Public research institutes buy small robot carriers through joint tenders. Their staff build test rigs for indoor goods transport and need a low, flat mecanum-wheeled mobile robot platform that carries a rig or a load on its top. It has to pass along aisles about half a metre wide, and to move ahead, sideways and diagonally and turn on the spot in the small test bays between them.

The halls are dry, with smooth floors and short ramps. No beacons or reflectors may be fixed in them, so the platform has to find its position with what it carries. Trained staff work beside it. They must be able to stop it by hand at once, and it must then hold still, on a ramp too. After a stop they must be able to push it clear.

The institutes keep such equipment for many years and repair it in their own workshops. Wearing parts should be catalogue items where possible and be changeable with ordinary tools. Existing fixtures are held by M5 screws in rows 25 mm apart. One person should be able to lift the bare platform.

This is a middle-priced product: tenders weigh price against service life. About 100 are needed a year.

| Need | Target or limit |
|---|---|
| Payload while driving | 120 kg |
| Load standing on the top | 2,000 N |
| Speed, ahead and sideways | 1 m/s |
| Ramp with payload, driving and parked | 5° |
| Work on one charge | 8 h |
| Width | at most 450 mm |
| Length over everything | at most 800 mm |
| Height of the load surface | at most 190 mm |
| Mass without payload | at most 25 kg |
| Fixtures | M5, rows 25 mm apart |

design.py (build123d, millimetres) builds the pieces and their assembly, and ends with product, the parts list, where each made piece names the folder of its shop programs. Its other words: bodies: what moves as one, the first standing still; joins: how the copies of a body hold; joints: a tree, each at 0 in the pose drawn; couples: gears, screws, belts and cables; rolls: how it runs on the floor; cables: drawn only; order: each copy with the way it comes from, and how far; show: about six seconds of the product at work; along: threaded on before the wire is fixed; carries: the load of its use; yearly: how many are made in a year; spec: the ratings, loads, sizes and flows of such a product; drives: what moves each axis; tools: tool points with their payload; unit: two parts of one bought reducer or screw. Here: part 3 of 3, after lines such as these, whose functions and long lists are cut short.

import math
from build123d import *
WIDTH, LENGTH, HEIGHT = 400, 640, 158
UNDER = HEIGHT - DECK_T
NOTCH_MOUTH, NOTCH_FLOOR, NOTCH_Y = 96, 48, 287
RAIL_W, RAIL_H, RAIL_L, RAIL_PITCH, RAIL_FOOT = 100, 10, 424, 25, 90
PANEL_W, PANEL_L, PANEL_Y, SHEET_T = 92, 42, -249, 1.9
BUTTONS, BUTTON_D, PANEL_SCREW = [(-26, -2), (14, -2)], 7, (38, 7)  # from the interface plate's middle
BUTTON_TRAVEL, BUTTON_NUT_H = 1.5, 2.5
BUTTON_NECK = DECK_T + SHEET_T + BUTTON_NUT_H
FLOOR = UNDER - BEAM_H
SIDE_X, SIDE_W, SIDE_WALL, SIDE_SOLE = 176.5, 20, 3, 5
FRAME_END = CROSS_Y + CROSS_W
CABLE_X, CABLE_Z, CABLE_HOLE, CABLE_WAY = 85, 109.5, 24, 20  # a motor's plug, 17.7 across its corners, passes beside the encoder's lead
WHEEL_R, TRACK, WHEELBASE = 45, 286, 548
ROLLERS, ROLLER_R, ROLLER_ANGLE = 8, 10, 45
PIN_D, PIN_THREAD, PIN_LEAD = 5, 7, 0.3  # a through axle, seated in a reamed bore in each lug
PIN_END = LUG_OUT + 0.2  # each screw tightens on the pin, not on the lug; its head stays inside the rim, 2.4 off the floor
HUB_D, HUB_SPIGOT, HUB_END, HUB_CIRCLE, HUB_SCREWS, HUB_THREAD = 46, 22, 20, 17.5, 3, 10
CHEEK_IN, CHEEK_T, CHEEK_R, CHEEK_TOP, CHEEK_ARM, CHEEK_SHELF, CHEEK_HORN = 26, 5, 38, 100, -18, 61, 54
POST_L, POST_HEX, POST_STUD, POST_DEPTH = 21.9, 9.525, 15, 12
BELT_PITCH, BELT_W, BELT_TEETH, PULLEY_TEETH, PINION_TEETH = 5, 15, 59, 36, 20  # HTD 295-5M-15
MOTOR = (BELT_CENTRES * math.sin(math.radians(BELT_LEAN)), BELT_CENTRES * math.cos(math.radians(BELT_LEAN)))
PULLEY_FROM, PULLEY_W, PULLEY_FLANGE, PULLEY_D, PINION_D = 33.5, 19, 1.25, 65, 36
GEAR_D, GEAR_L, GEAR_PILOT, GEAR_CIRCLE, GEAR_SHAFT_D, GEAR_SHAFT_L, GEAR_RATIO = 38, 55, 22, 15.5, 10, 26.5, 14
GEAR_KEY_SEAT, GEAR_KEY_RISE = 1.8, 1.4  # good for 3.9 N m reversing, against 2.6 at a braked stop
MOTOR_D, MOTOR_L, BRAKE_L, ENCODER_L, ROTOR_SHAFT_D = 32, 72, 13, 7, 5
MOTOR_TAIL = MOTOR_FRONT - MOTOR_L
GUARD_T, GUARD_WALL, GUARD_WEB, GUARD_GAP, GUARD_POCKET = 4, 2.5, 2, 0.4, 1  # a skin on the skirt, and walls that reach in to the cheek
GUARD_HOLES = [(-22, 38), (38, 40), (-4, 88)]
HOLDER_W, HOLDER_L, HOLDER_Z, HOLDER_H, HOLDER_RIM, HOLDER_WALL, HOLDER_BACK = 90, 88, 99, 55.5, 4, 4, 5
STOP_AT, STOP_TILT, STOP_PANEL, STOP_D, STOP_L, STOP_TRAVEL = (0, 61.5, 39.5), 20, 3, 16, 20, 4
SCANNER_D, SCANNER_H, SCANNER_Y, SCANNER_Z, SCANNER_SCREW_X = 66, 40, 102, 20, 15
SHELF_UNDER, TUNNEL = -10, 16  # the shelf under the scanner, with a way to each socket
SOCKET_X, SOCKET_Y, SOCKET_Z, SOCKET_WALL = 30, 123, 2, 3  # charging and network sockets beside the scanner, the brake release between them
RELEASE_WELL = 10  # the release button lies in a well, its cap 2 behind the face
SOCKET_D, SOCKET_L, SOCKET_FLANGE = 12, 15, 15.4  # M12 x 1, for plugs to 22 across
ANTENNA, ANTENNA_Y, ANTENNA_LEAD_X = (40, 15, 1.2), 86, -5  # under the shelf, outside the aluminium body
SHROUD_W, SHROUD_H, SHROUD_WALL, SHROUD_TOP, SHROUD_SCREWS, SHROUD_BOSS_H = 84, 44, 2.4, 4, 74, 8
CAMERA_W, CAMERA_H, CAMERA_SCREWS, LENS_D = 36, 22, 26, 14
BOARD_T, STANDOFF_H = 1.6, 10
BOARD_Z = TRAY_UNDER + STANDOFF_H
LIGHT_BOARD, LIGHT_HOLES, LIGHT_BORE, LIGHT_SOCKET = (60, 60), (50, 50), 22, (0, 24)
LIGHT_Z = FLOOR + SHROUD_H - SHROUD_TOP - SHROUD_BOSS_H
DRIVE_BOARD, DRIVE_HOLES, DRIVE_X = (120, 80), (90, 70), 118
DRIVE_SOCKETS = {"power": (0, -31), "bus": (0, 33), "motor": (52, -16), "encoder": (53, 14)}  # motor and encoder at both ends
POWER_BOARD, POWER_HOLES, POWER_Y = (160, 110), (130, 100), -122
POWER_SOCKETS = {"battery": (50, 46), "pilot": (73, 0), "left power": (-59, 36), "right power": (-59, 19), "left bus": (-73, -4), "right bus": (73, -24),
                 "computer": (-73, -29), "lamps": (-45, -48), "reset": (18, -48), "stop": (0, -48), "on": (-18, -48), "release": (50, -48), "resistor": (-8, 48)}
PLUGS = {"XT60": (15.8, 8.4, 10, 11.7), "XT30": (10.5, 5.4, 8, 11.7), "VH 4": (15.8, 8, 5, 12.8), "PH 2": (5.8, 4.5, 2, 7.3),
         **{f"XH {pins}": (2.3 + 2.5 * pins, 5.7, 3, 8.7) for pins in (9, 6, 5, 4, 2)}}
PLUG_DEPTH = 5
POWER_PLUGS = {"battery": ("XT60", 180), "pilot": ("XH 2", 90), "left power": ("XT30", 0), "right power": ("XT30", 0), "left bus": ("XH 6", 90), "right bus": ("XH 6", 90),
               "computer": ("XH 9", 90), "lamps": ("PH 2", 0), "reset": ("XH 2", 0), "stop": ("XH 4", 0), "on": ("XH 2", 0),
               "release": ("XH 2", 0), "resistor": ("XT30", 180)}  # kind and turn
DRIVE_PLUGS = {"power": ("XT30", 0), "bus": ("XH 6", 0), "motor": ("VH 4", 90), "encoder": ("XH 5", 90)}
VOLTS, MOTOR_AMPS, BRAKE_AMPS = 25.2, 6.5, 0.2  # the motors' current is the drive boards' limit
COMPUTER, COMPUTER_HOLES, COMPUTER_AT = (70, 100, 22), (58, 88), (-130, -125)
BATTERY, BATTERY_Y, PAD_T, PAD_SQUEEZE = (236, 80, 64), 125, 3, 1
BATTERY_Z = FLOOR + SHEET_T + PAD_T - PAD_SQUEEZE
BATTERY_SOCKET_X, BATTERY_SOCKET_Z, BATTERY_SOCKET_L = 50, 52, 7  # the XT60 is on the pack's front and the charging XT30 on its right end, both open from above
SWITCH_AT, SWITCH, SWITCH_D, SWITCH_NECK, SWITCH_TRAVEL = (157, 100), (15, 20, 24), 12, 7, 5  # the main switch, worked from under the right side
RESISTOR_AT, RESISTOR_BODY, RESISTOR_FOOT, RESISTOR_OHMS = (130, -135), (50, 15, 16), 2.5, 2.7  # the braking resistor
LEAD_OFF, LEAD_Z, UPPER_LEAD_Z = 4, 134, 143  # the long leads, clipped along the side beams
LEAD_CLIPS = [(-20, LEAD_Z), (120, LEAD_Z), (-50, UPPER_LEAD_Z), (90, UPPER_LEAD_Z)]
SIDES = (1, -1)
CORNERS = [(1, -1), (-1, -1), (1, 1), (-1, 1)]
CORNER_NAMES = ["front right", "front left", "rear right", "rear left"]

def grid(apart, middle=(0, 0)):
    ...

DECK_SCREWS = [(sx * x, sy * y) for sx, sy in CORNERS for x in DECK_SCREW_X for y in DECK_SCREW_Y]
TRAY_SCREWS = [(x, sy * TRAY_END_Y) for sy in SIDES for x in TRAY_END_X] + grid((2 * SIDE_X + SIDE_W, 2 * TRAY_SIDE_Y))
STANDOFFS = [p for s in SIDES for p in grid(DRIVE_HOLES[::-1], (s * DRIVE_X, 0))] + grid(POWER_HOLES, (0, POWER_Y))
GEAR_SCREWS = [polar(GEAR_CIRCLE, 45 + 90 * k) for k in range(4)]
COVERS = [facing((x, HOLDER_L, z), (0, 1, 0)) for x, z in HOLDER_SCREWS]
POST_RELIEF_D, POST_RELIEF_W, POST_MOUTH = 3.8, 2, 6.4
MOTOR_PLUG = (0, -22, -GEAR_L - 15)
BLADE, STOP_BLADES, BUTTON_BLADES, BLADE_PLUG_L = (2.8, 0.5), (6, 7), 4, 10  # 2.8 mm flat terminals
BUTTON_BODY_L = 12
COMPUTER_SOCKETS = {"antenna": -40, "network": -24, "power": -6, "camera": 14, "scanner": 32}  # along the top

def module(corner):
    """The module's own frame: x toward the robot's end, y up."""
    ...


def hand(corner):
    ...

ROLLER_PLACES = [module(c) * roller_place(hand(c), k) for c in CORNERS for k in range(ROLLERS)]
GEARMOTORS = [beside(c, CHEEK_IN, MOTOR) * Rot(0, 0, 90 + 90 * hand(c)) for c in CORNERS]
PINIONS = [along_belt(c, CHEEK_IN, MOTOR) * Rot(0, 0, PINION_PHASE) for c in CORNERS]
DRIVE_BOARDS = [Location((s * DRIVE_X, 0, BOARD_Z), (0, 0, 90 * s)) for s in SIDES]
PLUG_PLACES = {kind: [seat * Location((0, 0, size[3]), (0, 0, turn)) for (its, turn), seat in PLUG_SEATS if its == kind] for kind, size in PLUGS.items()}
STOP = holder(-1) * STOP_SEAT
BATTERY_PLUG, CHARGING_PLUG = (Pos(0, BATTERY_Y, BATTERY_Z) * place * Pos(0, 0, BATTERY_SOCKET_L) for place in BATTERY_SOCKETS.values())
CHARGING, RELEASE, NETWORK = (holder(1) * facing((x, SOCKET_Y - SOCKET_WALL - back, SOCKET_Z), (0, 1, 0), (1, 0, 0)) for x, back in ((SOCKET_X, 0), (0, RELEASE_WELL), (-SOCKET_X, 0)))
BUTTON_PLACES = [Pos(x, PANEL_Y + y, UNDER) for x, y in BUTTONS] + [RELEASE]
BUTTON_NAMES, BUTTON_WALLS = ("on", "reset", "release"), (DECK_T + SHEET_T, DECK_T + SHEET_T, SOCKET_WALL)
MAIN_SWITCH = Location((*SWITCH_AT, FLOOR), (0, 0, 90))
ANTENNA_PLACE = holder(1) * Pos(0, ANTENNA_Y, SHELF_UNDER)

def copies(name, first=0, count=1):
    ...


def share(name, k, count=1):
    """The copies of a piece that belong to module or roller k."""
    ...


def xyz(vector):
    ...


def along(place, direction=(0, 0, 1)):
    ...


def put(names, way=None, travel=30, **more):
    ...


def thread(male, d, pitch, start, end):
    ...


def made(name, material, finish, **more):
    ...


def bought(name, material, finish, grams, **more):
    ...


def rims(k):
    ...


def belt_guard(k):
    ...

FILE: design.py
def cheeks(k):
    """The outer and the inner one."""
    return (share("Cheek left", k) + share("Cheek right", k))[::hand(CORNERS[k])]


def rollers(k):
    return range(k * ROLLERS, (k + 1) * ROLLERS)


def roller_steps(n):
    axis = Vector(along(ROLLER_PLACES[n]))
    return {"group": f"roller {n + 1}", "steps": [
        put(share("Roller core", n)), put(share("Roller tread", n), along(ROLLER_PLACES[n], (0, -1, 0))),  # as a melt, from the gate of the mould in which the core lies
        *[put(share(name, 2 * n + e), xyz(axis * s), 15) for name in ("Roller bearing", "Thrust ring", "Thrust shim") for e, s in enumerate(SIDES)]]}


def wheel_steps(k):
    place, out = module(CORNERS[k]), (CORNERS[k][0], 0, 0)
    axle = Vector(along(place))
    steps = [put(share("Wheel hub", k)), put(share("Rim dowel", k), xyz(axle), 50),
             {"group": f"shaft {k + 1}", "steps": [put(share("Wheel shaft", k)), put(share("Key", 2 * k), along(place, (1, 0, 0)), 10)]}, put([f"@shaft {k + 1}"], out, 70)]
    for e, s in enumerate(SIDES):
        steps += [put([rims(k)[e]], xyz(axle * s), 50), put(share("Rim screw", 2 * k + e, HUB_SCREWS), xyz(axle * s), 25)]
    for n in rollers(k):
        axis = Vector(along(ROLLER_PLACES[n]))
        steps += [roller_steps(n), put([f"@roller {n + 1}"], along(ROLLER_PLACES[n], (1, 0, 0)), 30),  # greased, with its shims, on a short mandrel that the pin pushes out
                  put(share("Roller pin", n), xyz(axis), 60),
                  *[put(share("Pin screw", 2 * n + e), xyz(axis * s), 15) for e, s in enumerate(SIDES)]]  # tightened against each other, to 0.9 N m
    return {"group": f"wheel {k + 1}", "steps": steps}


def gearmotor_steps(k):
    out = (CORNERS[k][0], 0, 0)
    return {"group": f"gearmotor {k + 1}", "steps": [
        put([f"{name}-{k + 1}" for name in ("Gearhead", "Gearhead shaft", "Motor", "Motor rotor", "Brake", "Encoder")]),
        put(share("Motor plate", k), out, 35), put(share("Gearhead screw", k, 4), out, 35),
        put(share("Pinion key", k), along(PINIONS[k], (1, 0, 0)), 10), put(share("Pinion", k), out, 25), put(share("Pinion screw", k), along(PINIONS[k], (1, 0, 0)), 20)]}


def module_steps(k):
    sx, sy = CORNERS[k]
    out, inward = (sx, 0, 0), (-sx, 0, 0)

    def cheek(e, way):
        name, bearing = f"cheek {2 * k + e + 1}", share("Wheel bearing outer", 2 * k + e) + share("Wheel bearing inner", 2 * k + e)
        return [{"group": name, "steps": [put([cheeks(k)[e]]), put(bearing, way, 12)]},
                put(["@" + name], way, 40), put(share("Cheek front screw", 2 * k + e), way, 20)]

    return {"group": f"module {k + 1}", "steps": [
        put(share("Housing", k)), put(share("Module dowel", k, 2), (0, -sy, 0), 20), put(share("Cheek dowel", k, 2), out, 65),
        *cheek(1, inward), put(share("Cheek screw", k, 2), inward, 25),
        wheel_steps(k), put([f"@wheel {k + 1}"], out, 80), *cheek(0, out), put(share("Post shim", k, 2), out, 10), put(share("Skirt post", k, 2), out, 25),
        put(share("Circlip", 2 * k), out, 30), put(share("Circlip", 2 * k + 1), inward, 10), put(share("Key", 2 * k + 1), (0, sy, 0), 10),
        gearmotor_steps(k), put([f"@gearmotor {k + 1}"], xyz(Vector(0, sy * MOTOR[0], MOTOR[1]).normalized()), 70),
        put(share("Plate washer", k, 2), out, 10), put(share("Plate screw", k, 2), out, 30),
        put(share("Wheel pulley", k) + share("Taper bush", k) + share("Bush screw", k, 2), out, 30),
        put(share("Belt", k), in_place="wound")]}  # endless: it goes on round the loose pulley, before the bush, and the motor plate's slots tension it


def holder_steps(e, sy):
    return [put(copies("Holder screw", 4 * e + 2 * row, 2), path=[[0, sy * 14, 0], [0, 0, 60]]) for row in range(2)]


def cable(d, finish, *corners):
    """A cable along straight runs between the corners, bent round each at 3.3 diameters' radius."""
    points = [Vector(p) for p in corners]
    ways = [(b - a).normalized() for a, b in zip(points, points[1:])]
    through = [(points[0], ways[0])]
    for corner, before, after in zip(points[1:], ways, ways[1:]):
        lead = 3.3 * d * math.tan(math.radians(before.get_angle(after)) / 2)
        through += [(corner - before * lead, before), (corner + after * lead, after)]
    return {"d": d, "finish": finish, "through": [["frame", xyz(p), xyz(way)] for p, way in through + [(points[-1], ways[-1])]]}


def plugged(place, at, kind, z):
    """The last two corners of a cable that comes down from height z into a plug."""
    socket = (place * Pos(*at, PLUGS[kind][3] + 1)).position
    return (socket.X, socket.Y, z), tuple(socket)


def at_power(name, z):
    return plugged(Pos(0, POWER_Y, BOARD_Z), POWER_SOCKETS[name], POWER_PLUGS[name][0], z)


def at_drive(sx, name, z, sy=1):
    x, y = DRIVE_SOCKETS[name]
    return plugged(DRIVE_BOARDS[SIDES.index(sx)], (sx * sy * x, y), DRIVE_PLUGS[name][0], z)


def at_computer(name, z):
    x, y = COMPUTER_AT[0] + COMPUTER[0] / 2 - 12, COMPUTER_AT[1] + COMPUTER_SOCKETS[name]
    return (x, y, z), (x, y, FLOOR + COMPUTER[2] + 3)


def from_rear(x, z, turn_y, side, lead_z, side_y):
    """From the scanner holder through the cross beam's bush, at x and z in it, and behind the battery to a side beam."""
    return [(x, FRAME_END + 20, CABLE_Z + z), (x, turn_y, CABLE_Z + z), (side * 50, side_y, lead_z), (side * (SIDE_X - LEAD_OFF), side_y, lead_z)]


def behind(place, depth, rise=0):
    return tuple((place * Pos(0, 0, -depth)).position + Vector(0, 0, rise))


def at_switch(side, z):
    """Down from height z into the main switch's left (-1) or right (1) terminal."""
    x, y = SWITCH_AT[0] + side * SWITCH[1] / 4, SWITCH_AT[1]
    return (x, y, z), (x, y, FLOOR + SWITCH[2] + 8)


def module_cables(sx, sy):
    """The motor-and-brake lead and the encoder lead; the rear ones pass beside the battery. All leave the module's screws free."""
    face, y, z = TRACK / 2 + CHEEK_IN, WHEELBASE / 2 + MOTOR[0], WHEEL_R + MOTOR[1]
    plug, encoder = face + MOTOR_PLUG[2], face + MOTOR_TAIL - BRAKE_L - ENCODER_L / 2
    power = [(plug, y - 10, z + MOTOR_PLUG[1]), (plug, 275, z + MOTOR_PLUG[1]), (CABLE_X + 3, 245, CABLE_Z - 3)]
    signal = [(encoder, y - MOTOR_D / 2 + 3, z), (encoder, 272, z), (CABLE_X - 3, 247, CABLE_Z + 3)]
    if sy > 0:
        power += [(CABLE_X + 3, 181, CABLE_Z - 3), (TRACK / 2, 181, 122), (TRACK / 2, 90, 120)]
        signal += [(CABLE_X - 3, 174, CABLE_Z + 3), (134, 174, 128), (134, 76, 128)]
    else:
        power += [(CABLE_X + 3, 178, CABLE_Z - 3), (134, 150, 120)] if sx > 0 else [(CABLE_X + 3, 186, CABLE_Z - 3), (CABLE_X + 22, 176, 122), (134, 140, 122)]
        signal += [(CABLE_X - 3, 180, CABLE_Z + 3), (88, 150, 128)]
    return [cable(d, finish, *[(sx * x, sy * y, z) for x, y, z in way], *at_drive(sx, name, high, sy))
            for d, finish, way, name, high in ((5, "black rubber", power, "motor", 120), (4, "grey rubber", signal, "encoder", 128))]


ALUMINIUM, SHEET, PROFILE, STAINLESS = "aluminium 6061-T6", "aluminium 5052-H32", "aluminium 6063-T6", "stainless steel 303"
PIN_STEEL, CORE_STEEL, BRONZE = "hardened shaft steel", "free-cutting steel 11SMnPb30", "phosphor bronze"
GEARMOTOR = "planetary gearbox 38 mm 14:1, keyed shaft 10, with DC motor 32 x 72, 24 V 120 mNm 3.5 A, spring brake 24 V 0.15 Nm and 3-channel encoder"
TAPER_PULLEY = "timing pulley HTD 5M, 36 teeth, 15 mm belt, with taper bush 1008, bore 12, keyway"
BREAKER = "push-pull circuit breaker and main switch, 30 A 48 V DC, M12 neck"
STOP_BUTTON = "emergency stop switch for a 16 mm panel hole, red mushroom head, twist release, 2 NC 30 V 3 A"
PANEL_SOCKET = "panel socket M12 with its nut, 4 poles, power coded, 63 V 12 A"
NETWORK_SOCKET = "Ethernet panel socket M12 with its nut, D coded"
PUSH_BUTTON = "panel push button 7 mm, momentary, 30 V 1 A, flat terminals"
WHEEL_TURNS = 1 / WHEEL_R * 180 / math.pi  # degrees a millimetre
RATIO = GEAR_RATIO * PULLEY_TEETH / PINION_TEETH
MOTOR_RATED, RATED_AMPS, EFFICIENCY = 0.12, 3.5, 0.77  # N m
MOTOR_PEAK = MOTOR_RATED * MOTOR_AMPS / RATED_AMPS
UPWARD, DOWNWARD = (0, 0, 1), (0, 0, -1)
STOP_WAY = Vector(along(STOP))
PACK_LEAD_Z, PACK_LOOP_Y, CHARGING_LOOP_X = BATTERY_Z + BATTERY_SOCKET_Z, 10, 158
ALL_ROLLERS = range(len(ROLLER_PLACES))

product = {
    "name": "Mecanum wheel mobile robot platform",
    "yearly": 100,
    "pieces": {
        **made("Deck", SHEET, "white paint"),
        **made("Corner cap", "PETG", "black plastic"),
        **made("Top rail", PROFILE, "aluminium"),
        **made("Interface plate", SHEET, "black anodised"),
        **made("Stop holder", "PETG", "black plastic"),
        **made("Scanner holder", "PETG", "black plastic"),
        **made("Side beam", PROFILE, "aluminium"),
        **made("Cross beam", PROFILE, "black anodised"),
        **made("Cable bush", "PETG", "black plastic"),
        **made("Tray", SHEET, "aluminium"),
        **made("Housing", ALUMINIUM, "black anodised"),
        **made("Cheek right", ALUMINIUM, "aluminium"),
        **made("Cheek left", ALUMINIUM, "aluminium"),
        **made("Motor plate", ALUMINIUM, "black anodised"),
        **made("Belt guard right", "PETG", "black plastic"),
        **made("Belt guard left", "PETG", "black plastic"),
        **made("Skirt post", STAINLESS, "stainless steel",
               threads=[thread(True, 5, 0.8, (0, 0, -POST_RELIEF_W), (0, 0, -POST_STUD)), thread(False, 5, 0.8, (0, 0, POST_L), (0, 0, POST_L - POST_DEPTH))]),
        **made("Wheel shaft", "steel C45", "steel"),
        **made("Wheel hub", ALUMINIUM, "aluminium"),
        **made("Rim right", ALUMINIUM, "aluminium"),

        **made("Rim left", ALUMINIUM, "aluminium"),
        **made("Roller core", CORE_STEEL, "steel"),
        **made("Thrust ring", BRONZE, "bronze"),
        **made("Roller tread", "TPU", "black rubber"),
        **made("Roller pin", PIN_STEEL, "steel", threads=[thread(False, 3, 0.5, (0, 0, s * PIN_END), (0, 0, s * (PIN_END - PIN_THREAD))) for s in SIDES]),
        **made("Camera shroud", "PETG", "black plastic"),
        **made("Battery cradle", SHEET, "aluminium"),
        **made("Battery strap", SHEET, "aluminium"),
        **made("Battery pad", "foam", "black foam"),
        **made("Drive board", "FR4", "green"),
        **made("Power board", "FR4", "green"),
        **made("Light board", "FR4", "white"),
        "Gearhead": bought(GEARMOTOR, "steel", "stainless steel", 220, threads=[thread(False, 3, 0.5, (x, y, 0), (x, y, -8)) for x, y in GEAR_SCREWS]),
        "Gearhead shaft": bought(GEARMOTOR, "steel", "steel", 35),
        "Motor": bought(GEARMOTOR, "steel", "black paint", 245),
        "Motor rotor": bought(GEARMOTOR, "copper", "copper", 67),
        "Brake": bought(GEARMOTOR, "steel", "blackened steel", 55),
        "Encoder": bought(GEARMOTOR, "PA6", "black plastic", 14),
        "Pinion": bought("timing pulley HTD 5M, 20 teeth, 15 mm belt, no hub, bore 10, keyway", "steel", "blackened steel", 90,
                         threads=[thread(False, 4, 0.7, (GEAR_SHAFT_D / 2 + GEAR_KEY_RISE, 0, PULLEY_W / 2), (13, 0, PULLEY_W / 2))]),
        "Pinion key": bought("parallel key DIN6885 A 3 x 3 x 16, steel C45", "steel C45", "bright steel", 1.1),
        "Wheel pulley": bought(TAPER_PULLEY, "steel", "blackened steel", 250),
        "Taper bush": bought(TAPER_PULLEY, "cast iron", "steel", 110),
        "Bush screw": bought(TAPER_PULLEY, "steel", "blackened steel", 2.5),
        "Belt": bought("timing belt round-tooth 5 mm, 15 wide, endless, 295 long, 59 teeth", "rubber", "black rubber", 15, flexible=True),
        "Wheel bearing outer": {"bought": "BEARING 6001"},
        "Wheel bearing inner": {"bought": "BEARING 6001"},
        "Roller bearing": bought("drawn cup needle bearing HK0509, 5 x 9 x 9", "bearing steel 100Cr6", "bright steel", 2),
        "Thrust shim": bought("shim ring 5 x 10 x 0.2, steel, DIN 988", "steel", "steel", 0.09),
        "Screw cover": bought("hole plug 10 mm, flat head 13, panel 0.8 to 3.2", "pa66", "black plastic", 0.48),
        "Lead clip": bought("self-adhesive cable clip for 4 mm", "PA6", "black plastic", 0.6),
        "Circlip": bought("shaft circlip DIN 471 12 x 1, groove 11.5 x 1.1", "spring steel", "blackened spring steel", 0.5, flexible=True),
        "Key": bought("parallel key 4 x 4 x 16 with round ends", "steel C45", "bright steel", 1.9),
        "Stop body": bought(STOP_BUTTON, "PA6", "grey plastic", 9, threads=[thread(True, STOP_D, 1, (0, 0, -9.5), (0, 0, -0.5))]),
        "Stop head": bought(STOP_BUTTON, "PA6", "red plastic", 6),
        "Stop nut": bought(STOP_BUTTON, "PA6", "grey plastic", 1.5, threads=[thread(False, STOP_D, 1, (0, 0, -4), (0, 0, 0))]),
        "Button body": bought(PUSH_BUTTON, "brass", "chrome", 3, threads=[thread(True, BUTTON_D, 0.75, (0, 0, 0), (0, 0, BUTTON_NECK))]),
        "Button cap": bought(PUSH_BUTTON, "PA6", "#9a6fb8 plastic", 0.3),
        "Button nut": bought(PUSH_BUTTON, "aluminium", "#9a6fb8 paint", 0.3, threads=[thread(False, BUTTON_D, 0.75, (0, 0, 0), (0, 0, 2.5))]),
        "Laser scanner": bought("2D laser scanner 5 V 2 W, USB, 66 x 40", "PC", "black plastic", 170,
                                threads=[thread(False, 3, 0.5, (s * SCANNER_SCREW_X, 0, 0), (s * SCANNER_SCREW_X, 0, 7)) for s in SIDES]),
        "Charging socket": bought(PANEL_SOCKET, "brass", "nickel", 14, threads=[thread(True, SOCKET_D, 1, (0, 0, 0), (0, 0, SOCKET_L))]),
        "Socket nut": bought(PANEL_SOCKET, "brass", "nickel", 2, threads=[thread(False, SOCKET_D, 1, (0, 0, 0), (0, 0, 3))]),
        "Network socket": bought(NETWORK_SOCKET, "brass", "nickel", 14, threads=[thread(True, SOCKET_D, 1, (0, 0, 0), (0, 0, SOCKET_L))]),
        "Network nut": bought(NETWORK_SOCKET, "brass", "nickel", 2, threads=[thread(False, SOCKET_D, 1, (0, 0, 0), (0, 0, 3))]),
        "Antenna": bought("self-adhesive WLAN antenna 2.4 and 5 GHz, 40 x 15, with coaxial lead", "FR4", "black plastic", 2),
        "Main switch": bought(BREAKER, "PA6", "black plastic", 22, threads=[thread(True, SWITCH_D, 1, (0, 0, -SWITCH_NECK), (0, 0, 0))]),
        "Switch knob": bought(BREAKER, "PA6", "red plastic", 2),
        "Switch nut": bought(BREAKER, "brass", "nickel", 2, threads=[thread(False, SWITCH_D, 1, (0, 0, 0), (0, 0, 3))]),
        "Braking resistor": bought(f"aluminium-housed resistor {RESISTOR_OHMS} ohm, 50 W on a plate, with thermal fuse and lead", "aluminium", "aluminium", 32),
        "Stop plug": bought("keyed cable plug for four flat terminals 2.8", "PA6", "white plastic", 2),
        "Button plug": bought("cable plug for two flat terminals 2.8", "PA6", "white plastic", 1),
        "Floor camera": bought("USB camera with global shutter and lens, 5 V 1.5 W", "aluminium", "black paint", 60,
                               threads=[thread(False, 3, 0.5, (x, y, 0), (x, y, 6)) for x, y in grid((CAMERA_SCREWS, CAMERA_SCREWS))]),
        "Computer": bought("fanless embedded Linux computer with CAN, I2C, USB, Ethernet and WLAN, 12 V 15 W", "aluminium", "dark grey paint", 280,
                           threads=[thread(False, 3, 0.5, (x, y, 0), (x, y, 6)) for x, y in grid(COMPUTER_HOLES)]),
        **{f"Plug {kind}": bought(f"keyed cable plug, type {kind}", "PA6", "yellow plastic" if "XT" in kind else "white plastic", 4 if "XT" in kind else 1) for kind in PLUGS},
        "Battery": bought("lithium-ion battery pack 7S4P of 21700 cells, 25.2 V 20 Ah 40 A, with protection board, thermistor, XT60 socket, and XT30 charging socket behind a 5 A fuse and a blocking diode", "PVC", "#2458b0 plastic", 2300),
        **{name: {"bought": size, **({"finish": "stainless steel"} if size.startswith("ISO") else {})} for name, size in {
            "Beam screw": "ISO4762 M5x16", "Deck screw": "ISO10642 M4x10", "Skirt screw": "ISO10642 M5x12", "Cap insert": "INSERT M3x4", "Cap screw": "ISO10642 M3x8", "Guard screw": "ISO10642 M3x8",
            "Rail screw": "ISO10642 M4x20", "Interface screw": "ISO7380 M3x6", "Scanner screw": "ISO10642 M3x25", "Holder screw": "ISO4762 M4x12",
            "Module screw": "ISO4762 M6x16", "Cheek dowel": "ISO2338 6x60", "Cheek front screw": "ISO10642 M4x12", "Cheek screw": "ISO4762 M5x16",
            "Post shim": "ISO7089 M5", "Plate washer": "ISO7089 M5", "Frame dowel": "ISO2338 3x12", "Module dowel": "ISO2338 6x16", "Resistor nut": "CLINCH M3", "Resistor screw": "ISO7380 M3x6",
            "Rim dowel": "ISO2338 4x40", "Rim screw": "ISO10642 M4x16", "Pin screw": "ISO7380 M3x6", "Plate screw": "ISO4762 M5x16", "Gearhead screw": "ISO7380 M3x10",
            "Pinion screw": "ISO4026 M4x6", "Tray screw": "ISO7380 M4x8", "Standoff": "STANDOFF M3x10", "Board screw": "ISO7380 M3x6", "Computer screw": "ISO7380 M3x6",
            "Shroud screw": "TAPPING 2.9x9.5", "Camera screw": "ISO7380 M3x8", "Light screw": "TAPPING 2.9x9.5", "Clinch nut": "CLINCH M4", "Strap screw": "ISO7380 M4x8"}.items()},
    },
    "bodies": {
        "frame": ["Cross beam-1"],
        **{f"{name} wheel": rims(k) + [copy for piece, count in (
            ("Wheel hub", 1), ("Wheel shaft", 1), ("Key", 2), ("Circlip", 2), ("Wheel bearing inner", 2), ("Rim dowel", 1), ("Rim screw", 2 * HUB_SCREWS),
            ("Roller pin", ROLLERS), ("Pin screw", 2 * ROLLERS), ("Thrust shim", 2 * ROLLERS), ("Wheel pulley", 1), ("Taper bush", 1), ("Bush screw", 2))
            for copy in share(piece, k, count)] for k, name in enumerate(CORNER_NAMES)},
        **{f"{name} pinion": share("Gearhead shaft", k) + share("Pinion key", k) + share("Pinion", k) + share("Pinion screw", k) for k, name in enumerate(CORNER_NAMES)},
        **{f"{name} rotor": share("Motor rotor", k) for k, name in enumerate(CORNER_NAMES)},
        **{f"roller {n + 1}": share("Roller core", n) + share("Roller tread", n) + share("Roller bearing", n, 2) + share("Thrust ring", n, 2) for n in ALL_ROLLERS},
        "stop head": ["Stop head-1"], "switch knob": ["Switch knob-1"], **{f"{name} button": share("Button cap", k) for k, name in enumerate(BUTTON_NAMES)},
    },
    "joins": [
        *[[f"Roller tread-{n + 1}", f"Roller core-{n + 1}", "overmould"] for n in ALL_ROLLERS],
        *[[ring, f"Roller core-{n + 1}", "press"] for n in ALL_ROLLERS for ring in share("Roller bearing", n, 2) + share("Thrust ring", n, 2)],
        *[[f"Roller pin-{n + 1}", rim, "glue"] for n in ALL_ROLLERS for rim in rims(n // ROLLERS)],  # a removable retaining compound, wicked in from outside, keeps the pin from fretting in its bores
        *[[f"Pinion-{k}", f"Gearhead shaft-{k}", "glue"] for k in range(1, 5)],  # the key carries the torque; retaining compound takes up its play
        *[[ring, f"Wheel shaft-{k + 1}", "press"] for k in range(4) for ring in share("Wheel bearing inner", k, 2)],  # the outer rings are only pushed in, and the circlips keep them on their lips
        *[[f"Wheel hub-{k}", f"Wheel shaft-{k}", "press"] for k in range(1, 5)],
        *[[dowel, f"Housing-{k + 1}", "glue"] for k in range(4) for dowel in share("Cheek dowel", k, 2) + share("Module dowel", k, 2)],  # all dowels are set in retaining compound
        *[[dowel, f"Cross beam-{e + 1}", "glue"] for e in range(2) for dowel in share("Frame dowel", e, 2)],
        *[[f"Rim dowel-{k}", f"Wheel hub-{k}", "glue"] for k in range(1, 5)],
        *[[f"Taper bush-{k}", f"Wheel shaft-{k}", "press"] for k in range(1, 5)],  # its two screws draw the taper in, which clamps the slit bush on the shaft
        *[[f"Cap insert-{k}", f"Corner cap-{k}", "press"] for k in range(1, 5)],  # knurled, and melted in with a hot tip
        *[[name, "Tray-1", "press"] for name in copies("Standoff", 0, len(STANDOFFS)) + copies("Clinch nut", 0, 4) + copies("Resistor nut", 0, 2)],
        *[[cover, "Stop holder-1", "snap"] for cover in copies("Screw cover", 0, len(COVERS))],
        *[[bush, f"Cross beam-{e + 1}", "glue"] for e in range(2) for bush in share("Cable bush", e, 3)],
        ["Battery pad-1", "Battery cradle-1", "glue"], ["Antenna-1", "Scanner holder-1", "glue"],  # self-adhesive
        *[[clip, f"Side beam-{e + 1}", "glue"] for e in range(2) for clip in share("Lead clip", e, len(LEAD_CLIPS))],  # self-adhesive
    ],
    "joints": [
        *[{"name": f"{name} wheel", "type": "hinge", "on": "frame", "moves": f"{name} wheel", "at": xyz(module(c).position), "axis": [1, 0, 0]} for c, name in zip(CORNERS, CORNER_NAMES)],
        *[{"name": f"{name} {part}", "type": "hinge", "on": "frame", "moves": f"{name} {part}", "at": xyz(place.position), "axis": [1, 0, 0]}
          for part in ("pinion", "rotor") for place, name in zip(GEARMOTORS, CORNER_NAMES)],
        *[{"name": f"roller {n + 1}", "type": "hinge", "on": f"{CORNER_NAMES[n // ROLLERS]} wheel", "moves": f"roller {n + 1}", "at": xyz(place.position), "axis": along(place)}
          for n, place in enumerate(ROLLER_PLACES)],
        {"name": "stop", "type": "slide", "on": "frame", "moves": "stop head", "at": xyz(STOP.position), "axis": xyz(-STOP_WAY), "range": [0, STOP_TRAVEL]},  # it latches when in, and a twist lets it go
        *[{"name": name, "type": "slide", "on": "frame", "moves": f"{name} button", "at": xyz(place.position), "axis": along(place, DOWNWARD), "range": [0, BUTTON_TRAVEL]}
          for name, place in zip(BUTTON_NAMES, BUTTON_PLACES)],
        {"name": "main switch", "type": "slide", "on": "frame", "moves": "switch knob", "at": xyz(MAIN_SWITCH.position), "axis": list(DOWNWARD), "range": [0, SWITCH_TRAVEL]},
    ],
    "couples": [
        *[{"follows": f"{name} pinion", "drive": f"{name} wheel", "between": [f"Pinion-{k}", f"Wheel pulley-{k}"], "belt": f"Belt-{k}"} for k, name in enumerate(CORNER_NAMES, 1)],
        *[{"follows": f"{name} rotor", "drive": f"{name} pinion", "ratio": GEAR_RATIO, "between": [f"Motor rotor-{k}", f"Gearhead shaft-{k}"], "unit": True} for k, name in enumerate(CORNER_NAMES, 1)],
    ],
    # Of its rated 2.33 N m, with 120 kg a wheel needs 1.27 straight on at 0.5 m/s2, 1.7 sideways, 2.0 aslant, and 1.84 on a 5 degree ramp; 200 kg on that ramp take 2.9, for a minute.
    # The drive boards follow each winding's heat from its current, and fall back to the rated 3.5 A. A brake holds 2.7 times what pulls its wheel down the ramp with 120 kg.
    "drives": [{"joint": f"{name} wheel", "by": [f"Motor-{k}", f"Motor rotor-{k}"], "rated": round(MOTOR_RATED * RATIO * EFFICIENCY, 2), "peak": round(MOTOR_PEAK * RATIO * EFFICIENCY, 2),
                "speed": round(1000 * WHEEL_TURNS), "brake": True} for k, name in enumerate(CORNER_NAMES, 1)],
    "tools": [{"on": "Top rail-1", "at": [0, 0, HEIGHT + RAIL_H], "payload_kg": 120}],
    "carries": [{"on": ["Deck-1"], "newtons": 2000}],
    "rolls": {"along": [0, -1, 0], "wheels": [[f"{name} wheel", *share("Roller tread", k, ROLLERS)] for k, name in enumerate(CORNER_NAMES)]},
    # Rails: 25.2 V from the battery (40 A) through the main switch, a 30 A breaker, and the power board's 30 A fuse; the motor rail, 25.2 V and 27 A at peak, behind relays K1 and K2,
    # which close only once it is precharged; 12 V 3 A (computer, lamps, relay coils, drive boards' logic) from the power board's converter; 12 V (gates) and 5 V 1 A (encoders) on each drive board;
    # 5 V USB from the computer (camera, scanner). Battery leads: 2 x 4 mm2, the plus core over the main switch. Over 33.6 V a chopper puts the braking resistor on the motor rail: 7.5 A fuse, 2 x 1.5 mm2.
    # Each drive board: 2 x 2.5 mm2 and a 15 A fuse from the motor rail, and a 6-core lead with 12 V, CAN, ENABLE and the brake release.
    # Each motor (3.5 A, limited to 6.5 A, tripped at 7.8 A either way) hangs on an 8 A fuse and an H bridge of its side's drive board, and its brake (0.2 A) on a 0.5 A fuse and a transistor there:
    # one lead, 2 x 0.75 and 2 x 0.25 mm2. Each encoder: a 5-core lead to a timer input of the same board.
    # Stop button: a 4-core lead; each NC contact feeds one relay's coil, and either clears the stop latch, which shuts the bridges and drops the brakes too. Only a fresh press of reset arms it.
    # On, reset and brake release buttons: a 2-core lead each. A pressed or stuck release button holds the stop latch clear. Only a fresh press, made 2 s after the drives were disarmed, closes relay K4,
    # which feeds the four brakes (25.2 V, 0.8 A) so that the robot can be pushed; its coil hangs on the stop button, so a stop, or switching off, closes them. A live release line bars arming.
    # The computer's 9-core lead has 12 V, CAN, the on button's signal, the line by which it switches the robot off, and I2C to the power board's monitor, which reads the pack's voltage ahead of the relays,
    # the charger's pilot, the release button and the release line. It warns at 23.8 V and shuts down at 22.4; the on latch lets go by itself at 21, over the pack's own 17.5. Commands reach it by the antenna or the Ethernet socket.
    # Lamps: a 2-core lead with 12 V and a JST PH plug at each end. The two-pole XH sockets take only plain contacts (the three buttons and the pilot), so no swapped lead shorts a supply.
    # Charging socket: 2 x 1 mm2 to the pack's own charging socket, so that the main switch leaves every board dead, charger or not. The charger's plug bridges the other two poles:
    # that pilot, a 2-core lead to the power board, holds the stop latch clear while the plug is in, live or not. There is no fan.
    "cables": [
        *[lead for c in CORNERS for lead in module_cables(*c)],
        cable(7, "red rubber", behind(BATTERY_PLUG, -PLUGS["XT60"][2]), *[(x, PACK_LOOP_Y, PACK_LEAD_Z) for x in (BATTERY_SOCKET_X, DRIVE_X)], *at_switch(-1, PACK_LEAD_Z)),  # a free loop, so that the plug pulls off and lifts out
        cable(7, "red rubber", *at_switch(1, 142)[::-1], (130, -30, 142), *at_power("battery", 142)),
        cable(5, "black rubber", (RESISTOR_AT[0] - RESISTOR_BODY[0] / 2, RESISTOR_AT[1], FLOOR + 8), (88, RESISTOR_AT[1], FLOOR + 8), (84, RESISTOR_AT[1] + 22, 128), *at_power("resistor", 128)),
        cable(6, "red rubber", *at_power("left power", 140)[::-1], (-149, -45, 140), *at_drive(-1, "power", 140)),
        cable(6, "red rubber", *at_power("right power", 142)[::-1], (149, -103, 142), *at_drive(1, "power", 142)),
        cable(4, "#6a3f9a rubber", *at_power("left bus", 118)[::-1], (-80, -90, 118), *at_drive(-1, "bus", 118)),
        cable(4, "#6a3f9a rubber", *at_power("right bus", 118)[::-1], (62, -115, 118), *at_drive(1, "bus", 118)),
        cable(5, "black rubber", *at_power("computer", 138)[::-1], *at_computer("power", 138)),
        cable(4, "black rubber", (-CAMERA_W / 2 - 3, 0, FLOOR + SHROUD_H + CAMERA_H / 2), (-55, 0, FLOOR + SHROUD_H + CAMERA_H / 2), (-70, -40, 148), *at_computer("camera", 148)),
        cable(3, "black rubber", (0, -LIGHT_SOCKET[1], LIGHT_Z - BOARD_T - 2), (0, -56, LIGHT_Z - BOARD_T - 2), (-20, -75, 124), *at_power("lamps", 124)),
        cable(4, "yellow rubber", behind(STOP, STOP_L - 5 + BLADE_PLUG_L), behind(STOP, 41), (0, -240, CABLE_Z + 4), (0, -194, CABLE_Z + 4), *at_power("stop", CABLE_Z + 4)),
        *[cable(2.5, "black rubber", (x, PANEL_Y + y, UNDER - BUTTON_BODY_L - BLADE_PLUG_L), (x, PANEL_Y + y, CABLE_Z), (s * 26, -288, CABLE_Z), (s * 4.5, -288, CABLE_Z), (s * 4.5, -186, CABLE_Z), *at_power(name, CABLE_Z))
          for name, s, (x, y) in zip(("on", "reset"), (-1, 1), BUTTONS)],  # each with a loop in the stop holder, so that the deck lifts far enough to unplug them
        cable(4, "black rubber", *[(-4, FRAME_END + SCANNER_Y - TUNNEL, HOLDER_Z + z) for z in (SCANNER_Z, SOCKET_Z + 3)], (-4, NOTCH_Y - 5, HOLDER_Z + SOCKET_Z + 3), *from_rear(-4, 3, 180, -1, LEAD_Z, 186),
              (LEAD_OFF - SIDE_X, -70, LEAD_Z), *at_computer("scanner", 132)),
        cable(4, "green rubber", behind(NETWORK, 4), behind(NETWORK, 72), *from_rear(-4, -2.5, 174, -1, UPPER_LEAD_Z, 174),
              (LEAD_OFF - SIDE_X, COMPUTER_AT[1] + COMPUTER_SOCKETS["network"], UPPER_LEAD_Z), *at_computer("network", UPPER_LEAD_Z)),
        cable(2, "black rubber", *[(ANTENNA_LEAD_X, FRAME_END + ANTENNA_Y, z) for z in (ANTENNA_PLACE.position.Z, HOLDER_Z - 1)], (ANTENNA_LEAD_X, NOTCH_Y - 5, HOLDER_Z - 1),
              *from_rear(0, -6.5, 170, -1, UPPER_LEAD_Z + 5, 170), (LEAD_OFF - SIDE_X, COMPUTER_AT[1] + COMPUTER_SOCKETS["antenna"], UPPER_LEAD_Z + 5), *at_computer("antenna", UPPER_LEAD_Z + 5)),
        cable(4, "red rubber", behind(CHARGING, 4, 3), behind(CHARGING, 72, 3), *from_rear(0, 7, 185, 1, LEAD_Z + 5, 186)[:-1],
              (CHARGING_LOOP_X, 186, LEAD_Z + 5), (CHARGING_LOOP_X, BATTERY_Y, PACK_LEAD_Z), behind(CHARGING_PLUG, -PLUGS["XT30"][2])),
        cable(4, "grey rubber", behind(CHARGING, 4, -3), behind(CHARGING, 72, -3), *from_rear(4, 3, 180, 1, LEAD_Z, 186), (SIDE_X - LEAD_OFF, POWER_Y, LEAD_Z), *at_power("pilot", LEAD_Z)),
        cable(4, "black rubber", behind(RELEASE, BUTTON_BODY_L + BLADE_PLUG_L), (3, NOTCH_Y - 5, HOLDER_Z + SOCKET_Z), *from_rear(4, -2.5, 174, 1, UPPER_LEAD_Z, 174),
              (SIDE_X - LEAD_OFF, POWER_Y + POWER_SOCKETS["release"][1], UPPER_LEAD_Z), *at_power("release", UPPER_LEAD_Z)),
    ],
    "order": [  # every screw in the frame and the drive modules is set in threadlocker
        put(["Cross beam-1"]), put(["Frame dowel-1"], (1, 0, 0)), put(["Frame dowel-2"], (-1, 0, 0)), put(["Side beam-1"], (1, 0, 0)), put(copies("Beam screw", 2, 2), (1, 0, 0), 40),
        {"group": "rear beam", "steps": [put(["Cross beam-2"]), put(["Frame dowel-3"], (1, 0, 0)), put(["Frame dowel-4"], (-1, 0, 0))]},
        put(["@rear beam"], (-1, 0, 0)), put(copies("Beam screw", 0, 2), (1, 0, 0), 40),
        put(["Side beam-2"], (-1, 0, 0)), put(copies("Beam screw", 4, 4), (-1, 0, 0), 40),
        *[put(share("Cable bush", e, 3), (0, -s, 0), 50) for e, s in enumerate((-1, 1))], *[put(share("Lead clip", e, len(LEAD_CLIPS)), (-s, 0, 0), 20) for e, s in enumerate(SIDES)],
        *[step for k, (sx, sy) in enumerate(CORNERS) for step in (module_steps(k), put([f"@module {k + 1}"], (0, sy, 0), 60), put(share("Module screw", k, 4), (0, -sy, 0), 60))],
        {"group": "stop", "steps": [put(["Stop holder-1"]), put(["Stop body-1", "Stop head-1"], xyz(STOP_WAY), 50),
                                    put(["Stop nut-1"], path=[xyz(STOP_WAY * -STOP_L), xyz(Vector(0, 0, 50) - STOP_WAY * STOP_L)])]},
        put(["@stop"], (0, -1, 0), 100), *holder_steps(0, -1), put(copies("Screw cover", 0, len(COVERS)), (0, -1, 0), 15),
        put(["Stop plug-1"], path=[xyz(STOP_WAY * -14), [0, 0, 50]]),
        put(["Scanner holder-1"], (0, 1, 0), 100), *holder_steps(1, 1),
        *[put(names, path=[[0, -84, 0], [0, 0, 70]]) for names in (["Charging socket-1"], ["Network socket-1"])],
        put(["Button body-3", "Button cap-3"], path=[[0, RELEASE_WELL - 84, 0], [0, 0, 70]]), put(["Button plug-3"], path=[[0, RELEASE_WELL - 70, 0], [0, 0, 70]]),
        put(["Socket nut-1", "Network nut-1", "Button nut-3"], (0, 1, 0), 20), put(["Antenna-1"], DOWNWARD),
        put(["Laser scanner-1"], UPWARD, 50), put(copies("Scanner screw", 0, 2), DOWNWARD),
        {"group": "tray", "steps": [
            put(["Tray-1"]), put(copies("Standoff", 0, len(STANDOFFS)), DOWNWARD, 15), put(copies("Clinch nut", 0, 4) + copies("Resistor nut", 0, 2), DOWNWARD, 10),
            put(["Main switch-1", "Switch knob-1"], UPWARD), put(["Switch nut-1"], DOWNWARD), put(["Braking resistor-1"], UPWARD), put(copies("Resistor screw", 0, 2), UPWARD),
            {"group": "camera", "steps": [put(["Camera shroud-1"]), put(["Floor camera-1"], UPWARD), put(copies("Camera screw", 0, 4), DOWNWARD, 60),
                                          put(["Light board-1"], DOWNWARD, 50), put(copies("Light screw", 0, 4), DOWNWARD, 50)]},
            put(["@camera"], UPWARD), put(copies("Shroud screw", 0, 4), DOWNWARD), put(["Computer-1"], UPWARD), put(copies("Computer screw", 0, 4), DOWNWARD),
            put(copies("Drive board", 0, 2) + ["Power board-1"], UPWARD), put(copies("Board screw", 0, len(STANDOFFS)), UPWARD)]},
        put(["@tray"], DOWNWARD, 100), put(copies("Tray screw", 0, len(TRAY_SCREWS)), DOWNWARD),
        put(["Battery cradle-1"], UPWARD, 90), put(["Battery pad-1"], UPWARD, 90), put(["Battery-1"], UPWARD, 90),
        put(copies("Battery strap", 0, 2), UPWARD, 90), put(copies("Strap screw", 0, 4), UPWARD, 90),
        *[put(copies(f"Plug {kind}", 0, len(places)), UPWARD, 70) for kind, places in PLUG_PLACES.items()],  # crimped or soldered to their leads; their contacts' grip and their latches hold them
        *[put(copies(f"Plug {kind}", len(PLUG_PLACES[kind])), path=[along(place, (0, 0, PLUG_DEPTH + 1)), [0, 0, 30]])  # the pack last, with the main switch off
          for kind, place in (("XT30", CHARGING_PLUG), ("XT60", BATTERY_PLUG))],
        {"group": "deck", "steps": [
            put(["Deck-1"]),
            *[step for k in range(4) for step in ({"group": f"cap {k + 1}", "steps": [put(share("Corner cap", k)), put(share("Cap insert", k), UPWARD, 15)]},
                                                  put([f"@cap {k + 1}"], (*CORNERS[k], 0), 40), put(share("Cap screw", k), UPWARD))],
            put(["Interface plate-1"], UPWARD), put(["Interface screw-1"], UPWARD),
            *[put(share("Button body", k) + share("Button cap", k), DOWNWARD) for k in range(2)], put(copies("Button nut", 0, 2), UPWARD), put(copies("Button plug", 0, 2), DOWNWARD)]},
        put(["@deck"], UPWARD, 110), put(copies("Deck screw", 0, len(DECK_SCREWS)), UPWARD),
        *[put(share("Skirt screw", k, 2), (sx, 0, 0)) for k, (sx, sy) in enumerate(CORNERS)],
        put(["Top rail-1"], UPWARD), put(copies("Rail screw", 0, 4), UPWARD),
        *[step for k, (sx, sy) in enumerate(CORNERS) for step in (put(belt_guard(k), (sx, 0, 0), 40), put(share("Guard screw", k, len(GUARD_HOLES)), (sx, 0, 0)))],
    ],
    "show": [{"move": {"on": BUTTON_TRAVEL}, "seconds": 0.3}, {"move": {"on": 0, "reset": BUTTON_TRAVEL}, "seconds": 0.3}, {"move": {"reset": 0}, "seconds": 0.3},
             {"move": {"roll": 560}, "seconds": 2.4}, {"move": {"roll": 0}, "seconds": 2.4}, {"move": {"stop": STOP_TRAVEL}, "seconds": 0.6}],
    "spec": {"size": [WIDTH + 2 * GUARD_T, None, HEIGHT + RAIL_H], "grams": 22200, "volts": VOLTS, "watts": 60, "run_hours": 8},
}
